**Background**

We sell servo drives and motors to builders of machine tools, packaging lines and robots. A contract maker builds the motors under our name. We need an AC servo motor with a holding brake and an angle encoder, for a drive already on sale. Some axes are vertical and must not drop when power fails.

**Goals**

- 2 kW: 9.55 N m continuously at 2000 rpm, 28.6 N m peak, 3000 rpm at most.
- Smooth turning at a few rpm.
- Brake holds 16 N m without power. It releases on 24 V ± 10 % and draws at most 30 W at 24 V.
- Shaft angle to 17 bits within one turn, on 5 V and RS-485.
- Encoder exchangeable without disturbing a bearing.
- 10,000 hours before bearings need changing.
- 12,000 motors a year, in the middle of the market: cost matters, but a field failure costs more.

**Constraints**

- Drive: 220 V, 9.44 A continuous, 29.7 A peak.
- Mounting: 130 mm square flange, 110 h7 spigot 5 mm high, four 9 mm holes on a 145 mm circle.
- Shaft end: 22 h6 over 49 mm, tip 55 mm before the mounting face, 8 × 7 key, M6 end thread.
- Existing cables: seven-pole power plug with M33 × 1.5 thread, ten-pole bayonet encoder plug.
- At most 200 mm behind the mounting face, 120 mm above the shaft axis, and 10 kg.
- Shaft load: 490 N across, 30 mm before the mounting face, and 196 N along.
- IP65, insulation class F. Air to 40 °C at rated load, on a 400 × 400 × 20 mm aluminium plate, without a fan. Cold starts at −20 °C.
- The maker is a general motor works with machining, presswork, winding, painting and assembly. It buys castings, mouldings, rubber, sintered parts, electronics, plating and heat treatment nearby.

The designer's answer:

**What the torque asks of the air gap**

2 kW at 2000 rpm is 9.55 N m, and the peak is three times that. The 130 mm flange limits the stator to about 122 mm across. I give it a 74 mm bore, a 60 mm stack and a 72 mm rotor. Rated torque then asks 9.55 / (2π × 0.0365² × 0.060) = 19 kPa of shear in the gap, which is reasonable without a fan. A 40 mm stack would need 29 kPa. An 80 mm stack would run cooler and still fit the length at 196 mm, but a third more iron, copper and magnet adds about 1.3 kg and uses up the 10 kg.

I choose ten poles and twelve slots, with one coil on each tooth. A distributed winding gives a smoother field, but its coils cross each other at both ends and can't be needle-wound straight onto the teeth. Twelve slots and ten poles cog every 6°, so I split the rotor into two packs, 3° apart. Both use the same sheet, with one pack turned over.

Each coil has 66 turns of 0.85 mm wire. A phase has two parallel paths, so the wire carries 4.72 A / 0.567 mm² = 8.3 A/mm². I estimate 63 V per 1000 rpm. That gives √3 × 63 × 9.44 / 104.7 = 9.8 N m, about 9.7 at the shaft after drag, and 190 V at 3000 rpm, under the drive's 220 V. Copper loss is 3 × 9.44² × 0.33 = 88 W cold. I expect the case at 100 °C and the winding at about 130 °C, inside class F.

**Holding a steel stack in an aluminium barrel**

The heat must leave through the case, so the stack is shrunk into aluminium. A die-cast barrel 101 mm long would need 1.8 mm of draft on each side, all to be bored away. An extruded 6063-T6 section is straight and brings its ribs with it.

The stack is 0.14 to 0.29 mm tight. From 20 to 100 °C the barrel outgrows it by 0.11 mm, and the remaining 0.03 mm still holds more than 100 N m. At −20 °C the tightest pair puts about 165 MPa into the 3.5 mm wall, close to the alloy's least yield of some 170. The stator pin's hole, in the same wall, about trebles the stress at its edge, to some 500 MPa, so a small spot there yields in any such alloy. A looser fit would let go when hot, so the barrel needs a stronger alloy, such as 6082-T6 with some 250 MPa, to keep that spot small and the rest well under yield. A pin clocks the stack.

**Rotor and bearings**

Twenty neodymium magnets, 4.7 mm thick, sit on flats and are bonded and banded with glass fibre. At 3000 rpm each pulls outward with 0.017 kg × 0.033 m × 314² = 55 N, which is 0.1 MPa on its bond. The C45 shaft sees about 25 MPa of torsion at peak torque, on the 18 mm core under the output keyway.

The side load puts 490 × 175 / 132 = 650 N on the front bearing, a 6206 that also locates the shaft. The rear 6204 carries about 160 N and floats, since case and shaft grow differently. In bare aluminium its seat would open by about 0.04 mm when hot, so it slides in a steel liner. A wave washer loads it with 129 N. The 196 N thrust can overcome that when it points rearward, and circlips at the front bearing then take it. Bearing fatigue is remote at these loads, so grease sets the life.

**A brake that lets go at 21.6 V**

A permanent-magnet brake is compact, but its coil must cancel a fixed field closely. Between 21.6 V hot and 26.4 V at 20 °C, the current in a 25 ohm coil runs from 0.60 to 1.06 A. A spring-applied brake only needs enough current.

Twelve springs of 60 N press the armature on a phenolic disc: 2 faces × 718 N × 42 mm × 0.28 = 16.9 N m. Three spacers set the gap to 0.15 ± 0.03 mm. Spacer, armature and disc are each finished to ± 0.01 mm, so no shims are needed.

The brake sits between winding and rear bearing. Behind the bearing, it would push the encoder magnet some 50 mm out from its support. Now the magnet is less than 20 mm from the bearing's middle. The price is that the brake's 41 mm bore can't pass the 47 mm bearing, so a new brake means pulling that bearing.

**Angle, wires and water**

An optical disc would need cleaner air and closer running than I want beside a brake. A 10 mm magnet on the shaft's tail faces a sensor chip 1.5 mm away, which reads from 0.5 to 3 mm. The lengths hold that gap to ± 0.55 mm.

The power connector needs a 39 mm flat. Milled into the 129 mm barrel, it would be 3 mm deep and leave 0.5 mm over the stator. A separate pedestal with a curved foot stands there instead. Under it, the phase leads drop to three of four copper rings behind the coils, where coil ends and phase leads are welded into forks. Loose jumpers would be cheaper in parts but depend on twelve hand-made joints. A moulded cover keeps brake dust off the rings.

Phase and earth leads are 1.5 mm². The brake pair runs through a channel in the brake to a plug under a small lid, and five encoder leads have a loop that lets their cover come off first. O-rings seal both shields, gaskets seal pedestal, connectors, lid and encoder cover, bonded washers seal the brake's screws, and a lip seal runs on the 28 mm shaft step.

**Making 12,000 a year**

Both shields, the pedestal and the encoder cover are A380 die castings with 1 to 3° of draft on most walls and 0.5 mm left where they are machined. The front flange is cored from behind to keep its walls even, and its case screws sit in notches 7 mm deep, below the mounting face. Laminations come from progressive dies that peg them into packs. The insulators are moulded in glass-filled PPS and PBT, and the rings are stamped and rolled. Shaft, liner and brake body are turned, and the toothed brake hub is sintered. Bearings, seals, connectors, magnets and screws are bought.

**Order of work**

The stator is wound, connected and impregnated, then shrunk into the housing. The pedestal follows, and the leads are drawn up through it while both ends are open. The rotor is built on the shaft, and the front shield goes on with its bearing. The housing comes down over the rotor on guides, because the magnets pull sideways. Next come brake, rear bearing, rear shield and encoder. In service, four screws free the encoder cover and three more the board. The new encoder's zero must then be stored.

**Check against the brief**

- Rated torque: an estimated 9.7 N m at 9.44 A, to be tested. Top speed: the winding's own voltage is about 190 V at 3000 rpm, and whether the drive's 220 V also covers the drop under load is to be tested. Peak: an estimated 28.7 N m against 28.6, with no real margin, to be tested. If either torque falls short, the stack must grow.
- Smoothness: to be tested.
- Brake torque: 16.9 N m new against 16. When wear has opened the gap to 0.33 mm, each spring has lost about 2.5 N and 16.2 N m is left. That is thin and rests on a friction of 0.28, so it is to be tested. Since a load may hang on it, I specify a lining with a static friction of at least 0.35, to be proven before release, which gives 2 × 688 N × 42 mm × 0.35 = 20.2 N m when worn. Power: 24² / 25 = 23 W, and 27 W at −20 °C, under 30 W, met. Release at 21.6 V hot: an estimated 800 N of pull at a 0.3 mm gap against about 690 N of springs, to be tested. At 0.33 mm the two are about even, so the coil must pull harder or the disc be changed sooner.
- Angle: 17 bits by the chip's resolution; accuracy to be tested. Supply: the chip runs on 5 V, and the parts still missing must too. RS-485 link: missed, since the board holds only the sensor chip and a socket. Before release it needs a transceiver and a controller that stand the 100 °C air round it. Their circuit has to be worked out, and the controller must speak the drive's protocol, which the brief doesn't give. Exchange without touching a bearing: met.
- Bearings: I estimate 15,000 hours of grease life at rated load in 40 °C air, to be tested. Shaft loads: 490 N × 24 mm bends the 22 mm shaft with 11 MPa. Even trebled by notches, that and the torsion stay well under C45's fatigue strength of some 250 MPa, and the 6206 stands 11 kN, met.
- Mounting: 130 mm flange, 110 h7 spigot 5 mm high, four 9 mm holes on 145 mm, met. Shaft end: 22 h6 over 49 mm, tip at 55 mm, 8 × 7 key, M6, met. Plugs: thread, bayonet and pole counts are as asked, but the cables' pin layout isn't in the brief and must be asked for. The drive's currents are tested with the torques. The power contacts are rated 25 A, so the 29.7 A peak must stay short.
- Size: 176 of 200 mm behind the face and 108 of 120 mm above the axis, met.
- Mass: planned at 8.1 kg, and the pieces add up to nearer 8.8 kg. Under 10 kg either way, met.
- IP65: to be tested. Nitrile seals are near their ceiling at 100 °C, and the shaft seal's lip runs hotter still, so that seal must change to fluorocarbon rubber.
- Class F: the estimated 130 °C is to be tested in 40 °C air, and so are the brake's nylon bobbin and the PBT parts at the rings. No thermometer sits in the winding, so the drive's overload trip guards it. The case is too hot to touch, so a hot-surface sign sticks on each side of the barrel, and our instructions require a guard that lets air through wherever someone can reach it.
- −20 °C: by estimate the barrel stays just under yield, except at the edge of the stator pin's hole, which yields. Whether the barrel of stronger alloy lasts there is to be tested.
- Volume: the processes suit it. Cost: not costed, so quotes must come in before release.

design.py (build123d, millimetres) builds the pieces and their assembly, and ends with product, the parts list, where each made piece names the folder of its shop programs. Its other words: bodies: what moves as one, the first standing still; joins: how the copies of a body hold; joints: a tree, each at 0 in the pose drawn; after: joints that move first; stops: copies that meet at the end of a range; springs: their two ends; cables: drawn only; order: each copy with the way it comes from, and how far; show: about six seconds of the product at work; stands: false if it is held, hung or bolted down; mounted: what a wall, door or bench holds; yearly: how many are made in a year; spec: the ratings, loads, sizes and flows of such a product; drives: what moves each axis; tolerances: datums, sizes and fits that matter, by piece. Part 1 of 3:

FILE: design.py
"""AC servo motor, 130 mm flange: 2 kW, 220 V, 9.55 N m at 2000 rpm, ten poles, with holding brake and 17-bit encoder.

Round pieces are built about Z, which is the shaft and points to the rear; their Y points up.
A size that ends in _AT is a station: its distance behind the mounting face."""

from functools import cache
from math import acos, cos, degrees, hypot, radians, sin, tan

from build123d import *


FLANGE, FLANGE_T, FLANGE_CORNER = 130, 12, 20
AXIS_HEIGHT = FLANGE / 2
MOUNT_CIRCLE, MOUNT_HOLE = 145, 9
SPIGOT_D, SPIGOT_H = 110, 5
SHAFT_D, SHAFT_OUT, SHAFT_USABLE, STEP_D, SHOULDER_R = 22, 55, 49, 28, 1
KEY_W, KEY_H, KEY_L, KEYWAY_L, KEYWAY_DEPTH = 8, 7, 36, 36.5, 4
END_THREAD, END_THREAD_L, END_CENTRE_D = 6, 16, 9.6
KEY_ANGLE, KEY_GRIP = 225, 0.03  # the keyways lie in the middle of P9

# Shop practice
STOCK = 0.5  # left on die castings where they are machined
DRAFT, CORE_DRAFT = 1, 2
LEAD_IN = 0.5
EDGE_BREAK = 0.3  # on cut edges that a hand meets
PITCH = {2.5: 0.45, 3: 0.5, 4: 0.7, 5: 0.8, 6: 1}
CLEARANCE_HOLE = {2.5: 2.9, 3: 3.4, 4: 4.5, 5: 5.5}
DRILL_POINT = 140

# Stations of the case
HOUSING_AT, REAR_SHIELD_AT, BRAKE_CASE_AT, REAR_FACE_AT, END_AT = 13.5, 114.5, 120, 149, 176
POWER_AT, SIGNAL_AT = 91, 164

# Housing
HOUSING_L = REAR_SHIELD_AT - HOUSING_AT
BARREL_D, RIB_W, RIB_OFFSET, RIB_EDGE_R, RIB_ROOT_R = 129, 10, 37, 1.5, 3
CASE_SCREWS = [(RIB_OFFSET, 57), (-57, RIB_OFFSET), (-RIB_OFFSET, -57), (57, -RIB_OFFSET)]
CASE_THREAD_L = 16
SIGN_ARC, SIGN_L, SIGN_T, SIGN_AT = 36, 40, 0.2, 44  # the arc is in degrees, and lies between the ribs
EXTRUDED_BORE, REAR_BORE = 116.6, 118
LEAD_HOLE_W, LEAD_HOLE_L, LEAD_HOLE_R, LEAD_HOLE_AT = 21, 8, 3.5, 102
FOOT_SCREW_X, FOOT_SCREW_AT = 10.5, 93
EARTH_SEAT_D, EARTH_SEAT_L, EARTH_SEAT_Y, EARTH_LUG_T, EARTH_WASHER_T = 10, 4, 64.2, 0.8, 0.5
JOINT_SPIGOT_L, JOINT_PLAY = 6, 0.02  # h6 in H7
CORD, CORD_GROOVE_W, CORD_GROOVE_DEPTH, CORD_GROOVE_FROM = 1.5, 2, 1.2, 1.8

# Front shield
RECESS_D, RECESS_FLOOR_AT, HUB_D, HUB_AT = 101, 0.5, 53, -4.5
FRONT_RIBS, FRONT_RIB_W, FRONT_RIB_AT, FRONT_EDGE_R = 8, 5.5, -3.5, 0.6
NOTCH_W, NOTCH_DEPTH, NOTCH_LIP_R = 12.5, 7, 1.5
SEAL_D, SEAL_W, GARTER_D, GARTER_CIRCLE = 45, 7, 1.6, 35.2
CORNER_POCKET_D, CORNER_WALL, CORNER_FINGER, MOUNT_BOSS_D = 125.4, 2.5, 49, 14
FRONT_WALL_AT, BACK_RIB_W, BACK_RIB_AT, FRONT_ROOM_D = 4, 2.5, 13, 115.4
FRONT_BOSS_D, FRONT_BOSS_END_AT, SEAL_STOP_D, RELIEF_D, RELIEF = 71, 25.5, 42, 54, 0.6
FRONT_BEARING, FRONT_BEARING_AT = (30, 62, 16), 5  # 6206
BORE_CLIP_GROOVE_D, BORE_CLIP_GROOVE_W, BORE_CLIP_T = 65, 2.15, 2  # DIN 472
CLIP_PLAY, SEAT_PLAY, BEARING_GRIP = 0.1, 0.02, 0.01

# Rear shield
BRAKE_CASE_D, PLATE_EDGE_R, PAD_W, PAD_Y, PAD_AT = 120, 0.8, 31, 60.5, 120.3
REAR_ROOM_D, REAR_WALL_AT = 111, 145
REAR_BEARING, REAR_BEARING_AT, WAVE_ROOM = (20, 47, 14), 138, 2  # 6204
REAR_FLOOR_AT = REAR_BEARING_AT + REAR_BEARING[2] + WAVE_ROOM
LINER_D, LINER_L, LINER_GRIP, LINER_PLAY = 51, 16.5, 0.09, 0.01  # 0.02 of the grip is left at 100 C
REAR_BOSS_D, REAR_BOSS_END_AT, REAR_HOLE_D = 59, 156, 24
COVER_PILOT_D, COVER_PILOT_H, COVER_PILOT_WALL = 71.6, 2.5, 2.3
INNER_BOSS_D, INNER_BOSS_AT, BRAKE_GUIDE_L = 9, 138.5, 7
COVER_THREAD_L, ENCODER_THREAD_L, SEAL_WASHER_T = 7.1, 9, 1
WINDOW_W, WINDOW_L, WINDOW_R, WINDOW_AT = 11, 20, 3.5, 133.5

# Brake lead cover
LID_W, LID_L, LID_H, LID_FOOT, LID_BEVEL, LID_AT = 27, 26, 7, 3.5, 2, 133.6
LID_SCREW_X, LID_SCREWS_AT, LID_RECESS_W = 10.2, (123.4, 138.2), 6.2
LID_WALL, LID_THREAD_L, LID_RIB_W, LID_RIB_Y = 2, 4.4, 6, 53
LID_GASKET, LID_GASKET_SET = 1, 0.8  # as cut and as clamped
THIN_GASKET, THIN_GASKET_SET = 0.5, 0.4  # as cut and as clamped; the screws' torque sets each flat gasket

# Pedestal and power connector; heights are above the shaft
PEDESTAL_W, PEDESTAL_R, PEDESTAL_TOP = 41, 3, 84.5
PEDESTAL_WALL, PEDESTAL_FLOOR, PEDESTAL_BOSS_D = 3.5, 68, 8
EARTH_WINDOW_W, EARTH_WINDOW_FROM = 10, 84
DOWEL_HOLE, DOWEL_HOLE_TOP, DOWEL_BOSS_D, DOWEL_BOSS_TOP = 5.3, 68.8, 8.4, 70.8
SADDLE_RECESS_W, SADDLE_PAD_D, SERRATED_WASHER_T = 38, 7.4, 0.6
SADDLE_GASKET, SADDLE_GASKET_SET, COLLAR_WALL = 1.5, 1.2, 1
SADDLE_OPENING_W, SADDLE_OPENING_L, SADDLE_OPENING_R = 31, 20, 2
POWER_GASKET_W, POWER_GASKET, POWER_GASKET_SET = 42, 3, 2.6
POWER_FLANGE, POWER_FLANGE_T, POWER_HOLES, POWER_TOP = 39, 3, 30, 108
POWER_THREAD_D, POWER_PITCH, POWER_TURNS, POWER_BORE = 33, 1.5, 8, 28
POWER_PIN_D, POWER_PIN_CIRCLE, POWER_PIN_TOP = 2.4, 12.8, 104.5
POWER_TAIL_D, POWER_INSERT, POWER_CUP, POWER_THREAD_L = 25, (81.5, 93), 78, 7.5

# Encoder cover and connector
COVER_AT = REAR_FACE_AT + THIN_GASKET_SET
COVER_L = END_AT - COVER_AT
COVER_D, COVER_WALL, COVER_RIM_D, COVER_RIM_T, COVER_EDGE_R = 77, 2.5, 82, 3.6, 3
COVER_SCREW_CIRCLE, COVER_LUG_D, CHANNEL_W = 89, 11, 11
TOWER_W, TOWER_TOP, TOWER_END_AT = 21.4, 51.5, 175
SIGNAL_FLANGE_T, SIGNAL_HOLES, SIGNAL_D, SIGNAL_BORE, SIGNAL_LUG_D, SIGNAL_TOP = 1.7, 15.5, 14, 12, 15.4, 61
SIGNAL_TAIL_D, SIGNAL_TAIL, SIGNAL_THREAD_L = 10, 46, 6.8

# Stator: twelve slots; 66 turns a coil give 9.7 N m at 9.44 A, 28.7 N m at 29.7 A and 63 V at 1000 rpm
# A phase has 0.33 ohm. At rated load on the usual plate of 400 x 400 x 20 the case reaches 100 C and the class F winding about 130 C
STACK_AT, LAMINATION, LAMINATIONS = 29, 0.5, 120
STACK_L = LAMINATION * LAMINATIONS
STACK_END_AT = STACK_AT + STACK_L
STATOR_D, STATOR_BORE, SLOTS = 122, 74, 12
# As punched, the pack is 0.14 to 0.29 tight and is shrunk in at 170 C. The least grip holds 120 N m at 100 C, where the housing has outgrown 0.11 of it; the most gives the barrel 165 MPa at -20 C
STATOR_GRIP, STATOR_LIMITS = 0.2, (0.18, 0.29)
TOOTH_W, TOOTH_TIP_X, TOOTH_ROOT_X, SLOT_OPENING = 10, 38.6, 54, 4
INTERLOCK_D, INTERLOCK_H, INTERLOCK_GRIP, STATOR_INTERLOCKS, STATOR_INTERLOCK_CIRCLE = 2.4, 0.3, 0.02, 6, 115
STACK_MARK_D, STACK_MARK_CIRCLE, STACK_MARK_ANGLE = 2.5, 114, 30  # holes for the end insulators' pins
STATOR_PIN_D, STATOR_PIN_L, STATOR_PIN_AT, STATOR_NOTCH_W, STATOR_NOTCH_Y, STATOR_PIN_Y = 5, 10, 79, 5.6, 58.2, 58.5  # the pin clocks the stack and the pedestal
SLOT_SLOPE = tan(radians(180 / SLOTS))
PAPER, PAPER_CUFF, WEDGE_T = 0.25, 2.5, 0.5  # cuffs and wedges give 2.7 of creepage from wire to iron
INSULATOR_WALL, INSULATOR_CAP, INSULATOR_H, TIP_FLANGE_T, TIP_FLANGE_W = 1.6, 3, 9, 1.4, 16
POST_W, POST_CIRCLE, POST_PIN_D, POST_PIN_L = 4.5, 112.5, 2.1, 2.5
COIL_END, COIL_WIRE, NEEDLE_LANE = 5.5, 0.85, 3.2  # the lane passes a needle 2.6 wide; copper fills 47 % of the 80 mm2 beside it

# Bus rings: radius, the x of the phase lead's fork, and the teeth whose coil ends they take
BUS = {"U": (40.4, -5.6, (0, 7)), "V": (43.8, 0, (3, 8)), "W": (47.2, 5.6, (-1, 4)), "N": (50.6, None, (1, 2, 5, 6, 9, 10))}
BUS_AT, BUS_T, BUS_H, BUS_PLAY, FORK_H, FORK_WIRE_Z, PRONG_W = STACK_END_AT + INSULATOR_H, 1, 2, 0.1, 5, 3.9, 1.2
COIL_SLOT_W, LEAD_SLOT_W, COIL_EXIT_R, COIL_EXIT_ANGLE = 1, 1.7, 53.2, 12
BUS_FLOOR, BUS_CARRIER_T, BUS_FLANGE_T, BUS_CARRIER_D, BUS_WALLS_D, BUS_CARRIER_BORE, EXIT_NOTCH_W = 1, 3.6, 1.5, 116, 105, 76.6, 8.5
BUS_COVER_H, BUS_COVER_WALL, BUS_COVER_D, BUS_COVER_BORE, BUS_COVER_NOTCH_W, BUS_COVER_NOTCH_Y = 7.5, 1.3, 116.6, 42, 20, 52.3
BUS_COVER_ROOT_R = 0.7

# Rotor: ten poles in two rows; its two packs are alike, and one is turned over to stagger them
POLES, STAGGER, ROTOR_SEAT_D, ROTOR_GRIP = 10, 3, 36, 0.05
ROTOR_BORE_BAND = 0.035  # each way, as punched: the packs are 0.01 to 0.09 tight and go on warm; the fit centres them, and the tongue bears the peak torque at 21 MPa
ROTOR_KEY_W, ROTOR_KEY_X, ROTOR_KEYWAY_W, ROTOR_KEYWAY_X, ROTOR_INTERLOCKS = 4, 16.7, 4.08, 16.5, 5
ROTOR_FLAT, ROTOR_RIDGE, ROTOR_HOLE_D, ROTOR_HOLE_CIRCLE = 31, 0.7, 8.5, 49
MAGNET_W, MAGNET_L, MAGNET_EDGE, MAGNET_CROWN_W, MAGNET_D, ROTOR_D = 18, STACK_L / 2, 2.4, 14, 71.4, 72
RING_D, RING_BORE, RING_T, RING_HOLE_D, RING_HOLE_CIRCLE = 70, 36.2, 2.5, 4, 57
COLLAR_D, ROTOR_SEAT_END_AT, NECK_D = 39, 92, 30
JOURNAL_AT, SHAFT_CLIP_GROOVE_D, SHAFT_CLIP_T = 1.3, 28.6, 1.5  # DIN 471
HUB_SEAT_D, HUB_CLIP_GROOVE_D, HUB_CLIP_T = 26, 24.9, 1.2  # DIN 471
BRAKE_KEY_W, BRAKE_KEY_L, BRAKE_KEYWAY_DEPTH = 6, 12, 3.5  # DIN 6885
TAIL_D, TAIL_PLAY, TAIL_END_AT, TAIL_FLAT, TAIL_FLAT_L, TAIL_CENTRE_D = 10, 0.02, 160, 4.5, 5, 4.2

# Brake: twelve springs of 60 N hold 2 faces x 718 N x 42 mm x 0.28 = 16.9 N m, and 21 N m at the lining's usual friction of 0.35
# At 21.6 V and 130 C the coil gives 475 ampere-turns, which pull 800 N across 0.3: it releases to a gap of 0.33, twice the new one of 0.15 +- 0.03
BRAKE_AT, BRAKE_SEAT_AT, BRAKE_D, BRAKE_BORE, BRAKE_CIRCLE, BRAKE_PILOT_PLAY = 119.8, 137, 106, 41, 98, 0.06
BRAKE_L = BRAKE_SEAT_AT - BRAKE_AT
BRAKE_GAP, ARMATURE_T, DISC_T, PLATE_T, PLATE_D, COUNTERSINK_D = 0.15, 5.6, 4, 3.8, 110, 9.1
SPACER_D, SPACER_BORE, SPACER_L, SPACER_PLAY = 7, 4.2, BRAKE_GAP + ARMATURE_T + DISC_T, 0.2
DISC_AT = BRAKE_AT - SPACER_L
COIL_GROOVE, COIL_GROOVE_DEPTH, BOBBIN_WALL, BOBBIN_TAPER, BOBBIN_L = (56, 90), 11.7, 0.8, 0.15, 11.4
BOBBIN_ROOT_R, BOBBIN_MOUTH_R = 0.5, 1.4
BRAKE_LEAD_HOLE, BRAKE_LEAD_Y, BRAKE_THREAD_L, LEAD_WAY_W, LEAD_WAY_Y = 5, 37, 8.5, 8, 48.4
SPRINGS, SPRING_D, SPRING_WIRE, SPRING_COILS, SPRING_FREE, SPRING_POCKET = 12, 5.2, 1, 10, 18.7, (5.6, 14.2)
SPRING_L = SPRING_POCKET[1] + BRAKE_GAP
BRAKE_MOUNT_ANGLE, BRAKE_PLATE_ANGLE, SPRING_ANGLE = 0, 30, 15
BRAKE_HUB_AT, BRAKE_HUB_L, HUB_LEAD_IN, HUB_GRIP = 105, 14, 1.4, 0.015  # a light fit centres the sintered hub, and its key carries the torque
HUB_TEETH, HUB_ROOT_D, HUB_TIP_D, HUB_TOOTH_W, HUB_FLANK = 18, 36, 39.6, 3.8, 20
HUB_KEYWAY_W, HUB_KEYWAY_TO = BRAKE_KEY_W + 0.01, HUB_SEAT_D / 2 + 2.8  # DIN 6885
BRAKE_SOCKET = (7, 6, 4.4)
DISC_D, DISC_TRACK_D, DISC_RELIEF, DISC_LEAD_IN, DISC_ROOT_GAP, DISC_PLAY = 90, 78, 0.3, 0.4, 0.2, 0.08  # half a degree of backlash

# Encoder: the magnet turns 1.5 +- 0.55 from the sensor, which reads from 0.5 to 3
ENCODER_HUB_AT, ENCODER_HUB_L, ENCODER_HUB_D, ENCODER_HUB_HOLE = 154.5, 9.2, 17, 6
ENCODER_MAGNET_D, ENCODER_MAGNET_T, SET_SCREW_AT, SET_SCREW_L = 10, 2.5, 157.8, 4
BOARD_AT, BOARD_T, BOARD_D, BOARD_FLAT = 166.4, 1.6, 65, 23
BASE_H, BASE_WALL, BASE_ROOT_R, BASE_POST_D, BASE_RING_D = BOARD_AT - REAR_BOSS_END_AT, 2, 1, 7.4, 57
ENCODER_SCREW_CIRCLE, ENCODER_SCREW_ANGLE = 57, 30
BOARD_PINS, BOARD_PIN_D = [(-27, -9), (27, -9)], 2
SENSOR, SOCKET, SOCKET_Y = (4.4, 5, 1.2), (9.5, 4.1, 4.3), 20.1


def polar(radius, angle):
    return radius * cos(radians(angle)), radius * sin(radians(angle))


def pattern(circle, count, first=0):
    """The places on a bolt circle."""
    return [polar(circle / 2, first + k * 360 / count) for k in range(count)]


def square(pitch):
    return [(x * pitch / 2, y * pitch / 2) for x, y in ((1, 1), (-1, 1), (-1, -1), (1, -1))]


def drill_depth(thread, length):
    """How deep the tapping drill goes at its full diameter."""
    return round(length + 2 * PITCH[thread], 1)


def point_length(diameter):
    return diameter / 2 / tan(radians(DRILL_POINT / 2))


def half_section(*corners):
    """A closed outline of (radius, z), to be revolved about Z. A corner with a third value is rounded by it."""
    with BuildSketch(Plane.XZ) as outline:
        with BuildLine():
            Polyline(*[corner[:2] for corner in corners], close=True)
        make_face()
        for r, z, rounding in [corner for corner in corners if len(corner) == 3]:
            fillet(outline.vertices().sort_by_distance((r, z, 0))[0], rounding)
    return outline.sketch


def ring_section(bore, diameter, z0, z1):
    return half_section((bore / 2, z0), (diameter / 2, z0), (diameter / 2, z1), (bore / 2, z1))


def tapped_hole(thread, length):
    """A blind tapped hole with its chamfer and the drill's point, from z = 0 down."""
    major, core, depth = thread / 2, (thread - PITCH[thread]) / 2, drill_depth(thread, length)
    with BuildPart() as hole:
        revolve(half_section((0, 0), (major + 0.2, 0), (major, -0.2), (major, -length), (core, -length), (core, -depth), (0, -depth - point_length(2 * core))), Axis.Z)
    return hole.part


def drafted(sketch, start, end, angle, edge_r=0):
    """A sketch extruded from z = start to z = end, with its walls leaning in by the draft and its far edges rounded."""
    way = Vector(0, 0, 1 if end > start else -1)
    prisms = [Solid.extrude(Pos(0, 0, start) * face, (0, 0, end - start)) for face in sketch.faces()]
    prisms = [prism.draft(prism.faces().filter_by(Axis.Z, reverse=True), Plane((0, 0, start), z_dir=way), angle) for prism in prisms]
    return Part([prism.fillet(edge_r, prism.faces().sort_by(Axis((0, 0, 0), way))[-1].edges()) if edge_r else prism for prism in prisms])


def level(z):
    return Plane.XY.offset(z)


def face_at(piece, axis, height):
    """The largest flat face across an axis, at that height."""
    return piece.faces().filter_by(axis).filter_by_position(axis, height - 0.01, height + 0.01).sort_by(SortBy.AREA)[-1]


def top_plane(y, z=0):
    """Looks down on a round piece from the height y; the plane's x is the product's, and its y runs to the rear from z."""
    return Plane((0, y, z), x_dir=(-1, 0, 0), z_dir=(0, 1, 0))


# ---------------------------------------------------------------- Case


def case_outline():
    """The barrel with two ribs at each corner, which housing and shields share."""
    with BuildSketch() as outline:
        Circle(BARREL_D / 2)
        with PolarLocations(RIB_OFFSET, 4):
            Rectangle(RIB_W, FLANGE)
        fillet([v for v in outline.vertices() if abs(hypot(v.X, v.Y) - BARREL_D / 2) < 0.01 and min(abs(v.X), abs(v.Y)) > 1], RIB_ROOT_R)
        fillet([v for v in outline.vertices() if max(abs(v.X), abs(v.Y)) > FLANGE / 2 - 0.01], RIB_EDGE_R)
    return outline.sketch


def joint_spigot(bore, way):
    """(radius, z) along a shield's spigot with its O-ring groove, from the joint face at z = 0 to the tip."""
    skin, floor = (bore - JOINT_PLAY) / 2, bore / 2 - CORD_GROOVE_DEPTH
    near, far = CORD_GROOVE_FROM, CORD_GROOVE_FROM + CORD_GROOVE_W
    corners = [(skin, 0), (skin, near), (floor, near), (floor, far), (skin, far), (skin, JOINT_SPIGOT_L - LEAD_IN), (skin - LEAD_IN, JOINT_SPIGOT_L)]
    return [(r, way * z) for r, z in corners]


def sectors(inner_d, outer_d, ribs, rib_w, corner):
    """The pockets that radial ribs leave of a ring."""
    with BuildSketch() as pockets:
        Circle(outer_d / 2)
        Circle(inner_d / 2, mode=Mode.SUBTRACT)
        with PolarLocations(outer_d / 4, ribs):
            Rectangle(outer_d / 2 + 2, rib_w, mode=Mode.SUBTRACT)
        fillet(pockets.vertices(), corner)
    return pockets.sketch


def corner_pockets():
    """They core out the flange from behind, on both sides of each corner's mounting hole and case screw; a finger runs in between hole and spigot."""
    edge, hole = FLANGE / 2 - CORNER_WALL, polar(MOUNT_CIRCLE / 2, 45)
    with BuildSketch(mode=Mode.PRIVATE) as pocket:
        Polygon((0, 0), (edge, 0), (edge, hole[1] - CORNER_WALL), hole, polar(MOUNT_CIRCLE / 2, CORNER_FINGER), align=None)
        Rectangle(RIB_OFFSET - NOTCH_W / 2 - CORNER_WALL, edge, align=Align.MIN)
        Circle(CORNER_POCKET_D / 2, mode=Mode.SUBTRACT)
        with Locations(hole):
            Circle(MOUNT_BOSS_D / 2, mode=Mode.SUBTRACT)
        fillet(pocket.vertices(), 1.2)
    with BuildSketch() as pockets:
        with PolarLocations(0, 4):
            add(pocket.sketch)
    return pockets.sketch


@cache
def front_shield_casting():
    """As it leaves the die, which parts at the back of the flange."""
    stock, tip = STOCK, HOUSING_AT + JOINT_SPIGOT_L
    bearing_r, front_r, rear_r = FRONT_BEARING[1] / 2 - stock, SPIGOT_D / 2 + stock, STATOR_D / 2 + stock
    with BuildPart() as casting:
        with BuildSketch(mode=Mode.PRIVATE) as flange:
            RectangleRounded(FLANGE, FLANGE, FLANGE_CORNER)
        add(drafted(flange.sketch, FLANGE_T, -stock, DRAFT))
        add(drafted(case_outline(), FLANGE_T, HOUSING_AT + stock, CORE_DRAFT))
        revolve(half_section((0, -SPIGOT_H), (front_r, -SPIGOT_H), (front_r + 0.2, 0), (rear_r + 0.2, FLANGE_T), (rear_r, tip), (0, tip)), Axis.Z)
        revolve(half_section((0, tip), (FRONT_BOSS_D / 2 - 0.3, tip), (FRONT_BOSS_D / 2 - 0.5, FRONT_BOSS_END_AT), (0, FRONT_BOSS_END_AT)), Axis.Z)
        add(drafted(corner_pockets(), HOUSING_AT + stock, FRONT_WALL_AT, 3, 0.8), mode=Mode.SUBTRACT)
        # Front recess: the seal hub and eight ribs
        lip, hub = RECESS_D / 2 + 0.3, HUB_D / 2 - 0.3
        revolve(half_section((0, -SPIGOT_H - 1), (lip + 2, -SPIGOT_H - 1), (lip + 2, -SPIGOT_H), (lip + 0.1, -SPIGOT_H, FRONT_EDGE_R), (lip, FRONT_RIB_AT), (hub, FRONT_RIB_AT), (hub - 0.1, HUB_AT, FRONT_EDGE_R), (0, HUB_AT)),
                Axis.Z, mode=Mode.SUBTRACT)
        add(drafted(sectors(HUB_D + 0.6, RECESS_D - 0.6, FRONT_RIBS, FRONT_RIB_W, 1.4), FRONT_RIB_AT, RECESS_FLOOR_AT, 5, 0.8), mode=Mode.SUBTRACT)
        rib_tops = face_at(casting, Axis.Z, FRONT_RIB_AT)
        fillet([edge for mouth in rib_tops.inner_wires() if len(mouth.edges()) > 1 for edge in mouth.edges()], FRONT_EDGE_R)
        # Room for the coil ends, and ribs that carry the bearing boss
        revolve(half_section((FRONT_BOSS_D / 2 - 0.3, tip), (FRONT_BOSS_D / 2, BACK_RIB_AT), (FRONT_ROOM_D / 2, BACK_RIB_AT), (FRONT_ROOM_D / 2 + 0.3, tip)), Axis.Z, mode=Mode.SUBTRACT)
        add(drafted(sectors(FRONT_BOSS_D + 0.4, FRONT_ROOM_D - 0.4, FRONT_RIBS, BACK_RIB_W, 2.5), BACK_RIB_AT, FRONT_WALL_AT, 3, 1.5), mode=Mode.SUBTRACT)
        # Cored bores
        seal_r, stop_r, stop_at = SEAL_D / 2 - stock, SEAL_STOP_D / 2 - stock, HUB_AT + SEAL_W - stock
        revolve(half_section((0, HUB_AT), (seal_r, HUB_AT), (seal_r - 0.3, stop_at), (stop_r - 0.2, stop_at), (stop_r, FRONT_BEARING_AT + stock),
                             (bearing_r - 0.7, FRONT_BEARING_AT + stock, 1.5), (bearing_r, FRONT_BOSS_END_AT), (0, FRONT_BOSS_END_AT)), Axis.Z, mode=Mode.SUBTRACT)
        with BuildSketch(mode=Mode.PRIVATE) as holes:
            with Locations(*pattern(MOUNT_CIRCLE, 4, 45)):
                Circle(MOUNT_HOLE / 2 - stock)
        add(drafted(holes.sketch, -stock, FLANGE_T, CORE_DRAFT), mode=Mode.SUBTRACT)
        # Notches for the screw heads, open to the edge
        with BuildSketch(mode=Mode.PRIVATE) as recesses:
            with PolarLocations(0, 4):
                with Locations((CASE_SCREWS[0][0], CASE_SCREWS[0][1] + NOTCH_W / 2)):
                    SlotCenterToCenter(NOTCH_W, NOTCH_W, rotation=90)
                with Locations((CASE_SCREWS[0][0], FLANGE / 2)):
                    RectangleRounded(2 * NOTCH_W, 2 * NOTCH_W, NOTCH_LIP_R, align=(Align.CENTER, Align.MIN))
            fillet([v for v in recesses.vertices() if abs(max(abs(v.X), abs(v.Y)) - FLANGE / 2) < 0.01 and abs(min(abs(v.X), abs(v.Y)) - RIB_OFFSET) < NOTCH_W / 2 + 0.01], NOTCH_LIP_R)
        add(drafted(recesses.sketch, -stock, NOTCH_DEPTH, 3, 0.8), mode=Mode.SUBTRACT)
    return casting.part


def front_shield_bores():
    """(radius, z) through the seal bore and the bearing seat, from the front."""
    seal, seat, groove = SEAL_D / 2, (FRONT_BEARING[1] + SEAT_PLAY) / 2, BORE_CLIP_GROOVE_D / 2
    stop_at, clip_at = HUB_AT + SEAL_W, FRONT_BEARING_AT + FRONT_BEARING[2]
    return [(seal + LEAD_IN, HUB_AT), (seal, HUB_AT + LEAD_IN), (seal, stop_at), (SEAL_STOP_D / 2, stop_at), (SEAL_STOP_D / 2, FRONT_BEARING_AT - RELIEF),
            (RELIEF_D / 2, FRONT_BEARING_AT - RELIEF), (RELIEF_D / 2, FRONT_BEARING_AT), (seat, FRONT_BEARING_AT), (seat, clip_at), (groove, clip_at),
            (groove, clip_at + BORE_CLIP_GROOVE_W), (seat, clip_at + BORE_CLIP_GROOVE_W), (seat, FRONT_BOSS_END_AT - LEAD_IN), (seat + LEAD_IN, FRONT_BOSS_END_AT)]


def make_front_shield():
    with BuildPart() as shield:
        add(front_shield_casting())
        revolve(half_section((SPIGOT_D / 2 - 1, -SPIGOT_H), (SPIGOT_D / 2, 1 - SPIGOT_H), (SPIGOT_D / 2, 0), (FLANGE, 0), (FLANGE, -SPIGOT_H)), Axis.Z, mode=Mode.SUBTRACT)
        revolve(Pos(0, 0, HOUSING_AT) * half_section(*joint_spigot(STATOR_D, 1), (FLANGE, JOINT_SPIGOT_L), (FLANGE, 0)), Axis.Z, mode=Mode.SUBTRACT)
        revolve(half_section((0, HUB_AT), *front_shield_bores(), (0, FRONT_BOSS_END_AT)), Axis.Z, mode=Mode.SUBTRACT)
        with Locations(*[Location(at, (180, 0, 0)) for at in pattern(MOUNT_CIRCLE, 4, 45)]):
            CounterSinkHole(MOUNT_HOLE / 2, MOUNT_HOLE / 2 + EDGE_BREAK, FLANGE_T + 1, 90)
        with Locations(*CASE_SCREWS):
            Hole(CLEARANCE_HOLE[5] / 2)
        # The mounting face's rim is broken all round, and through the notches
        land = Face(face_at(shield, Axis.Z, 0).outer_wire().offset_2d(-EDGE_BREAK))
        with BuildPart(mode=Mode.SUBTRACT):
            Box(FLANGE + 2, FLANGE + 2, 2 * EDGE_BREAK, align=(Align.CENTER, Align.CENTER, Align.MIN))
            add(drafted(land, 0, 2 * EDGE_BREAK, -45), mode=Mode.SUBTRACT)
    return shield.part


def housing_bores():
    """(radius, z) through the housing: the stator's seat, its shoulder and the rear register."""
    front, rear, shoulder = STATOR_D / 2, REAR_BORE / 2, STACK_END_AT - HOUSING_AT
    return [(front + LEAD_IN, 0), (front, 1), (front, shoulder), (rear, shoulder), (rear, HOUSING_L - 1), (rear + LEAD_IN, HOUSING_L)]


def make_housing():
    with BuildPart() as housing:
        extrude(case_outline(), HOUSING_L)
        revolve(half_section((0, 0), *housing_bores(), (0, HOUSING_L)), Axis.Z, mode=Mode.SUBTRACT)
        with Locations(*[Location((x, y, 0), (180, 0, 0)) for x, y in CASE_SCREWS], *[Location((x, y, HOUSING_L)) for x, y in CASE_SCREWS]):
            add(tapped_hole(5, CASE_THREAD_L), mode=Mode.SUBTRACT)
        # Under the pedestal: the lead opening, three threads, the stator pin's hole and the earth screw's seat
        with BuildSketch(top_plane(AXIS_HEIGHT, -HOUSING_AT)):
            with Locations((0, LEAD_HOLE_AT)):
                RectangleRounded(LEAD_HOLE_W, LEAD_HOLE_L, LEAD_HOLE_R)
            with Locations(*[(x, FOOT_SCREW_AT) for x in (-FOOT_SCREW_X, 0, FOOT_SCREW_X)]):
                Circle(4 / 2)
            with Locations((0, STATOR_PIN_AT)):
                Circle(STATOR_PIN_D / 2)
        extrude(amount=-10, mode=Mode.SUBTRACT)
        with BuildSketch(top_plane(EARTH_SEAT_Y, FOOT_SCREW_AT - HOUSING_AT - EARTH_SEAT_L / 2)):
            SlotCenterToCenter(EARTH_SEAT_L, EARTH_SEAT_D, rotation=90)
        extrude(amount=1, mode=Mode.SUBTRACT)
    return housing.part


def make_hot_surface_sign():
    """A label that bends round the barrel, from X round."""
    # Its print is left out
    with BuildPart() as sign:
        revolve(ring_section(BARREL_D, BARREL_D + 2 * SIGN_T, 0, SIGN_L), Axis.Z, SIGN_ARC)
    return sign.part


def behind_joint(station):
    """A station as the rear shield's own z."""
    return station - REAR_SHIELD_AT


@cache
def rear_shield_casting():
    """As it leaves the die, which parts at the front of the plate."""
    plate, wall, face, end = (behind_joint(s) for s in (BRAKE_CASE_AT, REAR_WALL_AT, REAR_FACE_AT + STOCK, REAR_BOSS_END_AT + STOCK))
    seat, floor = behind_joint(BRAKE_SEAT_AT - STOCK), behind_joint(REAR_FLOOR_AT - STOCK)
    barrel, room, boss, bore = BRAKE_CASE_D / 2, REAR_ROOM_D / 2, REAR_BOSS_D / 2, LINER_D / 2 - STOCK
    pilot, pilot_in, hole = COVER_PILOT_D / 2 + STOCK, COVER_PILOT_D / 2 - COVER_PILOT_WALL, REAR_HOLE_D / 2 - STOCK
    pilot_end = behind_joint(REAR_FACE_AT + COVER_PILOT_H)
    with BuildPart() as casting:
        add(drafted(case_outline(), -STOCK, plate, DRAFT, PLATE_EDGE_R))
        revolve(half_section((0, -JOINT_SPIGOT_L), (REAR_BORE / 2 + STOCK - 0.1, -JOINT_SPIGOT_L), (REAR_BORE / 2 + STOCK + 0.1, -STOCK), (barrel + 0.4, plate), (barrel - 0.1, face),
                             (pilot, face), (pilot - 0.1, pilot_end), (pilot_in, pilot_end), (pilot_in - 0.2, face, 1), (boss + 0.2, face, 1), (boss - 0.1, end), (0, end)), Axis.Z)
        with BuildSketch(mode=Mode.PRIVATE) as pad:
            with Locations((0, PAD_Y + STOCK + 0.2 - 4)):
                Rectangle(PAD_W + 1, 8)
        add(drafted(pad.sketch, plate, face, DRAFT))
        with BuildSketch(mode=Mode.PRIVATE) as posts:
            with Locations(*pattern(ENCODER_SCREW_CIRCLE, 3, ENCODER_SCREW_ANGLE)):
                Circle(BASE_POST_D / 2 + 0.2)
        add(drafted(posts.sketch, face, end, CORE_DRAFT))
        # The brake's room round the bearing boss, and the cored seat of its liner
        revolve(half_section((0, -JOINT_SPIGOT_L), (room + 0.3, -JOINT_SPIGOT_L), (room - 0.7, wall, 2), (boss + 0.3, wall, 1.5), (boss, seat),
                             (bore + 0.2, seat), (bore - 0.4, floor, 0.8), (hole, floor), (hole - 0.3, end), (0, end)), Axis.Z, mode=Mode.SUBTRACT)
        # Three ribbed bosses carry and centre the brake
        with BuildSketch(mode=Mode.PRIVATE) as seats:
            with PolarLocations((boss + room) / 2, 3, BRAKE_MOUNT_ANGLE):
                Rectangle(room - boss + 2, 3.6)
            with PolarLocations(BRAKE_CIRCLE / 2, 3, BRAKE_MOUNT_ANGLE):
                Circle(INNER_BOSS_D / 2 + 0.5)
        add(drafted(seats.sketch, wall, seat, 3))
        with BuildSketch(mode=Mode.PRIVATE) as guides:
            with PolarLocations(BRAKE_D / 2 + 2.5, 3, BRAKE_MOUNT_ANGLE):
                RectangleRounded(7, 5.5, 1.5)
        add(drafted(guides.sketch, wall, seat - BRAKE_GUIDE_L, CORE_DRAFT))
        # Bosses behind the cover's threads
        with BuildSketch(mode=Mode.PRIVATE) as bosses:
            with Locations(*pattern(COVER_SCREW_CIRCLE, 4, 45)):
                Circle(INNER_BOSS_D / 2)
        add(drafted(bosses.sketch, wall, behind_joint(INNER_BOSS_AT), 3))
        # Two ribs keep the lead cover's threads blind
        with BuildSketch(mode=Mode.PRIVATE) as ribs:
            with Locations((-LID_SCREW_X, LID_RIB_Y), (LID_SCREW_X, LID_RIB_Y)):
                RectangleRounded(LID_RIB_W, 4.5, 1.2, align=(Align.CENTER, Align.MIN))
        add(drafted(ribs.sketch, wall + 1, plate, DRAFT))
    return casting.part


def rear_shield_bores():
    """(radius, z) from the brake's pilot over its seat to the liner's, and out at the back."""
    pilot, seat, hole = (BRAKE_D + BRAKE_PILOT_PLAY) / 2, LINER_D / 2, REAR_HOLE_D / 2
    face, floor = behind_joint(BRAKE_SEAT_AT), behind_joint(REAR_FLOOR_AT)
    return [(pilot + LEAD_IN, face - BRAKE_GUIDE_L - STOCK), (pilot, face - BRAKE_GUIDE_L), (pilot, face), (seat + LEAD_IN, face), (seat, face + LEAD_IN), (seat, floor), (hole, floor), (hole, behind_joint(REAR_BOSS_END_AT + STOCK))]


def lid_screws():
    return [(x, at) for at in LID_SCREWS_AT for x in (-LID_SCREW_X, LID_SCREW_X)]


def make_rear_shield():
    face, end, bores = behind_joint(REAR_FACE_AT), behind_joint(REAR_BOSS_END_AT), rear_shield_bores()
    pilot, pilot_end = COVER_PILOT_D / 2, face + COVER_PILOT_H
    with BuildPart() as shield:
        add(rear_shield_casting())
        revolve(half_section(*joint_spigot(REAR_BORE, -1), (FLANGE, -JOINT_SPIGOT_L), (FLANGE, 0)), Axis.Z, mode=Mode.SUBTRACT)
        revolve(half_section((0, bores[0][1]), *bores, (0, bores[-1][1])), Axis.Z, mode=Mode.SUBTRACT)
        revolve(half_section((FLANGE, face), (pilot, face), (pilot, pilot_end - LEAD_IN), (pilot - LEAD_IN, pilot_end), (pilot - LEAD_IN, end), (0, end), (0, end + 1), (FLANGE, end + 1)), Axis.Z, mode=Mode.SUBTRACT)
        with Locations(*CASE_SCREWS):
            Hole(CLEARANCE_HOLE[5] / 2)
        with Locations(*pattern(BRAKE_CIRCLE, 3, BRAKE_MOUNT_ANGLE)):
            Hole(CLEARANCE_HOLE[4] / 2)
        with Locations(*[(x, y, face) for x, y in pattern(COVER_SCREW_CIRCLE, 4, 45)]):
            add(tapped_hole(4, COVER_THREAD_L), mode=Mode.SUBTRACT)
        with Locations(*[(x, y, end) for x, y in pattern(ENCODER_SCREW_CIRCLE, 3, ENCODER_SCREW_ANGLE)]):
            add(tapped_hole(3, ENCODER_THREAD_L), mode=Mode.SUBTRACT)
        # The pad for the brake lead cover, with its window
        with BuildSketch(top_plane(PAD_Y, behind_joint(PAD_AT))):
            Rectangle(PAD_W + 4, PAD_W + 4, align=(Align.CENTER, Align.MIN))
        extrude(amount=2, mode=Mode.SUBTRACT)
        with BuildSketch(top_plane(PAD_Y, -REAR_SHIELD_AT)):
            with Locations((0, WINDOW_AT)):
                RectangleRounded(WINDOW_W, WINDOW_L, WINDOW_R)
        extrude(amount=-7.5, mode=Mode.SUBTRACT)
        with Locations(top_plane(PAD_Y, -REAR_SHIELD_AT)):
            with Locations(*lid_screws()):
                add(tapped_hole(2.5, LID_THREAD_L), mode=Mode.SUBTRACT)
        pad_edges = face_at(shield, Axis.Y, PAD_Y).outer_wire().edges().sort_by(Axis.X)
        chamfer([*face_at(shield, Axis.Z, face).outer_wire().edges(), pad_edges[0], pad_edges[-1]], EDGE_BREAK)
    return shield.part


def liner_outline():
    """(radius, z) from the mouth over the outside, and back through the bore."""
    bore, rim = (REAR_BEARING[1] + LINER_PLAY) / 2, (LINER_D + LINER_GRIP) / 2
    return [(rim - LEAD_IN, 0), (rim, LEAD_IN), (rim, LINER_L - LEAD_IN), (rim - LEAD_IN, LINER_L), (bore + LEAD_IN, LINER_L), (bore, LINER_L - LEAD_IN), (bore, LEAD_IN), (bore + LEAD_IN, 0)]


def make_bearing_liner():
    """The steel seat in which the rear bearing floats."""
    # Its bore closes as it is pressed in, and is honed back to size in the shield
    with BuildPart() as liner:
        revolve(half_section(*liner_outline()), Axis.Z)
    return liner.part


def cover_outline():
    """The encoder cover's joint face."""
    with BuildSketch() as outline:
        Circle(COVER_RIM_D / 2)
        with PolarLocations(COVER_SCREW_CIRCLE / 2 - 3, 4, 45):
            SlotCenterToCenter(6, COVER_LUG_D)
        Rectangle(TOWER_W + 1, TOWER_TOP + STOCK + 0.4, align=(Align.CENTER, Align.MIN))
        fillet([v for v in outline.vertices() if abs(hypot(v.X, v.Y) - COVER_RIM_D / 2) < 0.01 and abs(v.Y) > 1], 1.5)
    return outline.sketch


def cover_room():
    with BuildSketch() as room:
        Circle(COVER_D / 2 - COVER_WALL)
        with Locations((0, COVER_D / 2)):
            RectangleRounded(CHANNEL_W, 20, 2)
        fillet([v for v in room.vertices() if abs(abs(v.X) - CHANNEL_W / 2) < 0.01 and v.Y < COVER_D / 2], 1.5)
    return room.sketch


@cache
def encoder_cover_casting():
    """As it leaves the die, which parts at the joint face."""
    with BuildPart() as casting:
        add(drafted(cover_outline(), -STOCK, COVER_RIM_T, DRAFT))
        with BuildSketch(mode=Mode.PRIVATE) as cup:
            Circle(COVER_D / 2)
        add(drafted(cup.sketch, COVER_RIM_T, COVER_L, DRAFT, COVER_EDGE_R))
        with BuildSketch(mode=Mode.PRIVATE) as tower:
            with Locations((0, TOWER_TOP + STOCK + 0.2)):
                Rectangle(TOWER_W + 0.6, 20, align=(Align.CENTER, Align.MAX))
        add(drafted(tower.sketch, COVER_RIM_T, TOWER_END_AT - COVER_AT, DRAFT))
        add(drafted(cover_room(), -STOCK, TOWER_END_AT - COVER_AT - 2, 1.5, 1), mode=Mode.SUBTRACT)
    return casting.part


def make_encoder_cover():
    with BuildPart() as cover:
        add(encoder_cover_casting())
        split(bisect_by=Plane.XY)
        split(bisect_by=top_plane(TOWER_TOP), keep=Keep.BOTTOM)
        with Locations(*pattern(COVER_SCREW_CIRCLE, 4, 45)):
            Hole(CLEARANCE_HOLE[4] / 2)
        with Locations(top_plane(TOWER_TOP, SIGNAL_AT - COVER_AT)):
            Hole((SIGNAL_TAIL_D + 0.2) / 2, 6)
            with Locations(*square(SIGNAL_HOLES)):
                add(tapped_hole(2.5, SIGNAL_THREAD_L), mode=Mode.SUBTRACT)
    return cover.part


def barrel(radius):
    """The barrel as the pedestal sees it: Z up, the origin on the shaft under the power connector."""
    with BuildPart() as round_body:
        Cylinder(radius, 2 * PEDESTAL_W, rotation=(90, 0, 0))
    return round_body.part


def pedestal_window():
    """The opening for the leads and the earth lug."""
    with BuildSketch() as window:
        with Locations((0, LEAD_HOLE_AT - POWER_AT)):
            RectangleRounded(LEAD_HOLE_W - 2 * COLLAR_WALL, LEAD_HOLE_L - 2 * COLLAR_WALL, LEAD_HOLE_R - COLLAR_WALL)
        with Locations((0, EARTH_WINDOW_FROM - POWER_AT)):
            RectangleRounded(EARTH_WINDOW_W, LEAD_HOLE_AT - EARTH_WINDOW_FROM, 3, align=(Align.CENTER, Align.MIN))
    return window.sketch


def foot_screws():
    return [(x, FOOT_SCREW_AT - POWER_AT) for x in (-FOOT_SCREW_X, FOOT_SCREW_X)]


def saddle_recess(play=0):
    """The gasket's room inside the pedestal's rim, round the pads of the two screws."""
    with BuildSketch() as recess:
        RectangleRounded(SADDLE_RECESS_W - 2 * play, SADDLE_RECESS_W - 2 * play, PEDESTAL_R - 1)
        with Locations(*foot_screws()):
            Circle(SADDLE_PAD_D / 2 + play, mode=Mode.SUBTRACT)
    return recess.sketch


@cache
def pedestal_casting():
    """As it leaves the die, which parts at the top. Its rim and two pads stand on the barrel; the pads and their seats stay bare, and earth it."""
    top = PEDESTAL_TOP + STOCK
    with BuildPart() as casting:
        with BuildSketch(mode=Mode.PRIVATE) as outside:
            RectangleRounded(PEDESTAL_W + 0.4, PEDESTAL_W + 0.4, PEDESTAL_R)
        add(drafted(outside.sketch, top, REAR_BORE / 2, DRAFT))
        add(barrel(BARREL_D / 2), mode=Mode.SUBTRACT)
        with BuildPart(mode=Mode.SUBTRACT):
            extrude(saddle_recess(), PEDESTAL_FLOOR)
            add(barrel(BARREL_D / 2 + SADDLE_GASKET_SET), mode=Mode.INTERSECT)
        with BuildSketch(mode=Mode.PRIVATE) as room:
            Rectangle(PEDESTAL_W - 2 * PEDESTAL_WALL, PEDESTAL_W - 2 * PEDESTAL_WALL)
            with Locations(*square(POWER_HOLES + PEDESTAL_BOSS_D)):
                RectangleRounded(2 * PEDESTAL_BOSS_D, 2 * PEDESTAL_BOSS_D, PEDESTAL_BOSS_D / 2, mode=Mode.SUBTRACT)
            fillet([v for v in room.vertices() if max(abs(v.X), abs(v.Y)) > PEDESTAL_W / 2 - PEDESTAL_WALL - 0.01], 1.5)
        add(drafted(room.sketch, top, PEDESTAL_FLOOR, CORE_DRAFT, 0.8), mode=Mode.SUBTRACT)
        # The corner bosses are cored from both ends
        for diameter, start, end in ((2.3, top, top - 6), (5.4, REAR_BORE / 2, top - 11)):
            with BuildSketch(mode=Mode.PRIVATE) as pins:
                with Locations(*square(POWER_HOLES)):
                    Circle(diameter / 2)
            add(drafted(pins.sketch, start, end, 2.5), mode=Mode.SUBTRACT)
        add(drafted(pedestal_window(), PEDESTAL_FLOOR, PEDESTAL_FLOOR - 4, 3), mode=Mode.SUBTRACT)
        # A blind hole locates it on the stator pin, and keeps the pin in
        for diameter, start, end, mode in ((DOWEL_BOSS_D, PEDESTAL_FLOOR, DOWEL_BOSS_TOP, Mode.ADD), (DOWEL_HOLE, AXIS_HEIGHT, DOWEL_HOLE_TOP, Mode.SUBTRACT)):
            with BuildSketch(mode=Mode.PRIVATE) as dowel:
                with Locations((0, STATOR_PIN_AT - POWER_AT)):
                    Circle(diameter / 2)
            add(drafted(dowel.sketch, start, end, DRAFT), mode=mode)
    return casting.part


def make_pedestal():
    with BuildPart() as pedestal:
        add(pedestal_casting())
        split(bisect_by=level(PEDESTAL_TOP), keep=Keep.BOTTOM)
        with Locations(*[(x, y, PEDESTAL_TOP) for x, y in square(POWER_HOLES)]):
            add(tapped_hole(3, POWER_THREAD_L), mode=Mode.SUBTRACT)
        with Locations(*[(x, y, PEDESTAL_FLOOR) for x, y in foot_screws()]):
            Hole(CLEARANCE_HOLE[4] / 2, 6)
    return pedestal.part


def saddle_band():
    """It runs along the pedestal's rim and round its cored corners; pads, pin and earth lug stand in the opening."""
    with BuildSketch(mode=Mode.PRIVATE) as opening:
        Rectangle(SADDLE_OPENING_W, SADDLE_OPENING_L)
        Rectangle(SADDLE_OPENING_L, SADDLE_OPENING_W / 2, align=(Align.CENTER, Align.MAX))
        fillet(opening.vertices(), SADDLE_OPENING_R)
    with BuildSketch() as band:
        add(saddle_recess(0.4))
        add(opening.sketch, mode=Mode.SUBTRACT)
    return band.sketch


def make_saddle_gasket():
    """Seals the pedestal on the barrel, and bulges into its own opening as the rim comes down; its collar lines the lead opening."""
    with BuildPart() as gasket:
        extrude(Pos(0, 0, AXIS_HEIGHT - 6) * saddle_band(), 8)
        add(barrel(BARREL_D / 2), mode=Mode.SUBTRACT)
        with BuildSketch(level(REAR_BORE / 2)):
            with Locations((0, LEAD_HOLE_AT - POWER_AT)):
                RectangleRounded(LEAD_HOLE_W - 0.1, LEAD_HOLE_L - 0.1, LEAD_HOLE_R)
        extrude(amount=7)
        add(barrel(BARREL_D / 2 + SADDLE_GASKET), mode=Mode.INTERSECT)
        with BuildSketch(level(REAR_BORE / 2)):
            with Locations((0, LEAD_HOLE_AT - POWER_AT)):
                RectangleRounded(LEAD_HOLE_W - 2 * COLLAR_WALL, LEAD_HOLE_L - 2 * COLLAR_WALL, LEAD_HOLE_R - COLLAR_WALL)
        extrude(amount=8, mode=Mode.SUBTRACT)
        extrude(Pos(0, 0, BARREL_D / 2 - 0.4) * pedestal_window(), 3, mode=Mode.SUBTRACT)
    return gasket.part


def lid_holes():
    return [(x, at - LID_AT) for x, at in lid_screws()]


def lid_room():
    with BuildSketch() as room:
        with Locations((0, WINDOW_AT - LID_AT)):
            RectangleRounded(WINDOW_W, WINDOW_L, 2)
    return room.sketch


def lid_pockets():
    """Three pockets that keep the wall even."""
    with BuildSketch() as pockets:
        add(lid_room())
        with Locations(*[(x, sum(LID_SCREWS_AT) / 2 - LID_AT) for x in (-9, 9)]):
            RectangleRounded(3.6, 5, 1)
    return pockets.sketch


def make_brake_lead_cover():
    with BuildPart() as cover:
        with BuildSketch(mode=Mode.PRIVATE) as outside:
            RectangleRounded(LID_W, LID_L, 0.8)
        add(drafted(outside.sketch, 0, LID_H, DRAFT))
        with BuildSketch(Plane.XZ.offset(LID_L)):
            with Locations((-LID_W / 2, LID_H), (LID_W / 2, LID_H)):
                RegularPolygon(LID_BEVEL, 4)
        extrude(amount=-LID_L - LID_SCREWS_AT[1] + LID_AT, mode=Mode.SUBTRACT)
        with BuildSketch(Plane.YZ):
            Polygon((LID_L / 2 - 5, LID_H), (LID_L / 2, LID_H - 1.8), (LID_L / 2, LID_H), align=None)
        extrude(amount=LID_W, both=True, mode=Mode.SUBTRACT)
        # Recesses for the screw heads, open to the sides
        with BuildSketch(mode=Mode.PRIVATE) as recesses:
            with Locations(*[(x * 1.5, y) for x, y in lid_holes()]):
                SlotCenterToCenter(LID_SCREW_X, LID_RECESS_W)
        add(drafted(recesses.sketch, LID_H, LID_FOOT, DRAFT), mode=Mode.SUBTRACT)
        with Locations(*lid_holes()):
            Hole(CLEARANCE_HOLE[2.5] / 2)
        add(drafted(lid_pockets(), 0, LID_H - LID_WALL, DRAFT, 0.6), mode=Mode.SUBTRACT)
    return cover.part


def make_lead_cover_gasket():
    with BuildPart() as gasket:
        with BuildSketch():
            RectangleRounded(LID_W + 2, LID_L, 1)
            add(lid_room(), mode=Mode.SUBTRACT)
            with Locations(*lid_holes()):
                Circle(3 / 2, mode=Mode.SUBTRACT)
        extrude(amount=LID_GASKET)
    return gasket.part


def make_cover_gasket():
    with BuildPart() as gasket:
        with BuildSketch():
            add(cover_outline())
            add(cover_room(), mode=Mode.SUBTRACT)
            with Locations(*pattern(COVER_SCREW_CIRCLE, 4, 45)):
                Circle(CLEARANCE_HOLE[4] / 2, mode=Mode.SUBTRACT)
        extrude(amount=THIN_GASKET)
    return gasket.part

def connector_plate(side, corner, holes, hole_d, bore):
    with BuildSketch() as plate:
        RectangleRounded(side, side, corner)
        Circle(bore / 2, mode=Mode.SUBTRACT)
        with Locations(*square(holes)):
            Circle(hole_d / 2, mode=Mode.SUBTRACT)
    return plate.sketch


def make_power_gasket():
    with BuildPart() as gasket:
        extrude(connector_plate(POWER_GASKET_W, PEDESTAL_R, POWER_HOLES, CLEARANCE_HOLE[3], POWER_TAIL_D + 0.4), POWER_GASKET)
    return gasket.part


def make_encoder_connector_gasket():
    with BuildPart() as gasket:
        extrude(connector_plate(TOWER_W, 2, SIGNAL_HOLES, 3, SIGNAL_TAIL_D + 0.4), THIN_GASKET)
    return gasket.part


# ---------------------------------------------------------------- Connectors; Z is up, from the shaft

POWER_SEAT = PEDESTAL_TOP + POWER_GASKET_SET
POWER_PINS = dict(zip(("U", "V", "W", "brake +", "PE", "brake -", "spare"), [*pattern(POWER_PIN_CIRCLE, 6, 30), (0, 0)]))
SIGNAL_SEAT = TOWER_TOP + THIN_GASKET_SET
SIGNAL_PINS = [(2.2 * (k - (n - 1) / 2), y) for n, y in ((3, 2.3), (4, 0), (3, -2.3)) for k in range(n)]


def make_power_connector():
    """The shell of a seven-pole flange receptacle."""
    # The M33 x 1.5 thread is drawn as rings
    crest, root, bore = POWER_THREAD_D / 2, POWER_THREAD_D / 2 - 0.85, POWER_BORE / 2
    first = POWER_TOP - 1 - POWER_TURNS * POWER_PITCH
    thread = [(r, first + (k + f) * POWER_PITCH) for k in range(POWER_TURNS) for r, f in ((root, 0.1), (root, 0.25), (crest, 0.6), (crest, 0.75))]
    with BuildPart() as shell:
        extrude(Pos(0, 0, POWER_SEAT) * connector_plate(POWER_FLANGE, 2.5, POWER_HOLES, CLEARANCE_HOLE[3], POWER_TAIL_D), POWER_FLANGE_T)
        revolve(half_section((POWER_TAIL_D / 2 - 1.5, POWER_INSERT[0]), (POWER_TAIL_D / 2, POWER_INSERT[0]), (POWER_TAIL_D / 2, POWER_SEAT + 1), (crest - 0.3, POWER_SEAT + 1), (crest - 0.3, first - 0.4), *thread,
                             (crest - 1.3, POWER_TOP), (bore + 0.3, POWER_TOP), (bore, POWER_TOP - 0.3), (bore, POWER_INSERT[1]), (POWER_TAIL_D / 2 - 1.5, POWER_INSERT[1])), Axis.Z)
        with Locations((0, bore, POWER_INSERT[1])):
            Box(2.4, 2.4, POWER_TOP - 3 - POWER_INSERT[1], align=(Align.CENTER, Align.CENTER, Align.MIN))
    return shell.part


def make_power_insert():
    with BuildPart() as insert:
        with BuildSketch(level(POWER_INSERT[0])):
            Circle(POWER_TAIL_D / 2 - 1.5)
            with Locations(*POWER_PINS.values()):
                Circle(POWER_PIN_D / 2, mode=Mode.SUBTRACT)
        extrude(amount=POWER_INSERT[1] - POWER_INSERT[0])
    return insert.part


def make_power_pin():
    with BuildPart() as pin:
        revolve(half_section((0, POWER_CUP), (1.8, POWER_CUP), (1.8, POWER_INSERT[0]), (POWER_PIN_D / 2, POWER_INSERT[0]), (POWER_PIN_D / 2, POWER_PIN_TOP), (0, POWER_PIN_TOP)), Axis.Z)
        fillet(pin.edges().sort_by(Axis.Z)[-1], POWER_PIN_D / 2 - 0.1)
    return pin.part


def make_power_earth_strap():
    """Joins the earth pin to the shell."""
    with BuildPart() as strap:
        with BuildSketch(level(POWER_INSERT[0])):
            with Locations(POWER_PINS["PE"]):
                Circle(2.6)
                Rectangle(4, (POWER_TAIL_D - POWER_PIN_CIRCLE) / 2 - 0.2, align=(Align.CENTER, Align.MAX))
                Circle(1.8, mode=Mode.SUBTRACT)
        extrude(amount=-0.5)
    return strap.part


def make_encoder_connector():
    """The shell of a ten-pole bayonet receptacle, with its insert."""
    face = SIGNAL_SEAT + SIGNAL_FLANGE_T
    with BuildPart() as shell:
        extrude(Pos(0, 0, SIGNAL_SEAT) * connector_plate(TOWER_W, 2, SIGNAL_HOLES, CLEARANCE_HOLE[2.5], SIGNAL_TAIL_D), SIGNAL_FLANGE_T)
        revolve(half_section((0, SIGNAL_TAIL + 2), (SIGNAL_TAIL_D / 2, SIGNAL_TAIL + 2), (SIGNAL_TAIL_D / 2, face - 1), (SIGNAL_D / 2, face - 1), (SIGNAL_D / 2, SIGNAL_TOP),
                             (SIGNAL_BORE / 2, SIGNAL_TOP), (SIGNAL_BORE / 2, face), (0, face)), Axis.Z)
        with BuildPart(mode=Mode.PRIVATE) as ramp:
            with BuildSketch(Plane.XZ.offset(SIGNAL_D / 4)):
                Polygon((-4.2, SIGNAL_TOP), (-1, SIGNAL_TOP - 3), (-1, face + 1.5), (2.5, face + 1.5), (4.2, face + 3.2), (4.2, SIGNAL_TOP), align=None)
            extrude(amount=SIGNAL_D / 2)
            revolve(ring_section(SIGNAL_D - 0.4, SIGNAL_LUG_D, face, SIGNAL_TOP), Axis.Z, mode=Mode.INTERSECT)
        with PolarLocations(0, 3, 45):
            add(ramp.part)
        with Locations((-SIGNAL_BORE / 2, 0, face)):
            Box(1.4, 1.4, SIGNAL_TOP - 1.5 - face, align=(Align.CENTER, Align.CENTER, Align.MIN))
        with Locations(*SIGNAL_PINS):
            Hole(0.4, 2 * SIGNAL_TOP)
    return shell.part


def make_encoder_pin():
    with BuildPart() as pin:
        revolve(half_section((0, SIGNAL_TAIL), (0.7, SIGNAL_TAIL), (0.7, SIGNAL_TAIL + 2), (0.4, SIGNAL_TAIL + 2), (0.4, SIGNAL_TOP - 2.8), (0.15, SIGNAL_TOP - 2.4), (0, SIGNAL_TOP - 2.4)), Axis.Z)
    return pin.part


# ---------------------------------------------------------------- Stator


def across_slot(corners):
    """The mirror image of corners beside the tooth along X, beside the next tooth and in reverse."""
    c, s = polar(1, 360 / SLOTS)
    return [(x * c + y * s, x * s - y * c) for x, y in reversed(corners)]


def slot_side():
    """Half a slot, from the bore over the tooth's tip to its root."""
    lip = polar(STATOR_BORE / 2, 180 / SLOTS - degrees(SLOT_OPENING / STATOR_BORE))
    return [lip, (TOOTH_TIP_X, lip[1] + (TOOTH_TIP_X - lip[0]) * SLOT_SLOPE), (TOOTH_TIP_X, TOOTH_W / 2), (TOOTH_ROOT_X, TOOTH_W / 2)]


def slot_middle(x):
    return x, x * SLOT_SLOPE


def slot_corners():
    """One slot, between the tooth along X and the next, from the bore round to the bore."""
    return [*slot_side(), slot_middle(TOOTH_ROOT_X), *across_slot(slot_side())]


def stator_interlocks():
    return pattern(STATOR_INTERLOCK_CIRCLE, STATOR_INTERLOCKS)


def lamination(outline, interlocks):
    """A sheet with half-sheared pegs, which the die presses into the pits of the sheet before, so that it gives whole packs."""
    # The sheet that ends a pack is pierced at its pegs
    with BuildPart() as sheet:
        extrude(outline, LAMINATION)
        for z, diameter, mode in ((LAMINATION, INTERLOCK_D + INTERLOCK_GRIP, Mode.ADD), (0, INTERLOCK_D, Mode.SUBTRACT)):
            with BuildSketch(level(z)):
                with Locations(*interlocks):
                    Circle(diameter / 2)
            extrude(amount=INTERLOCK_H, mode=mode)
    return sheet.part
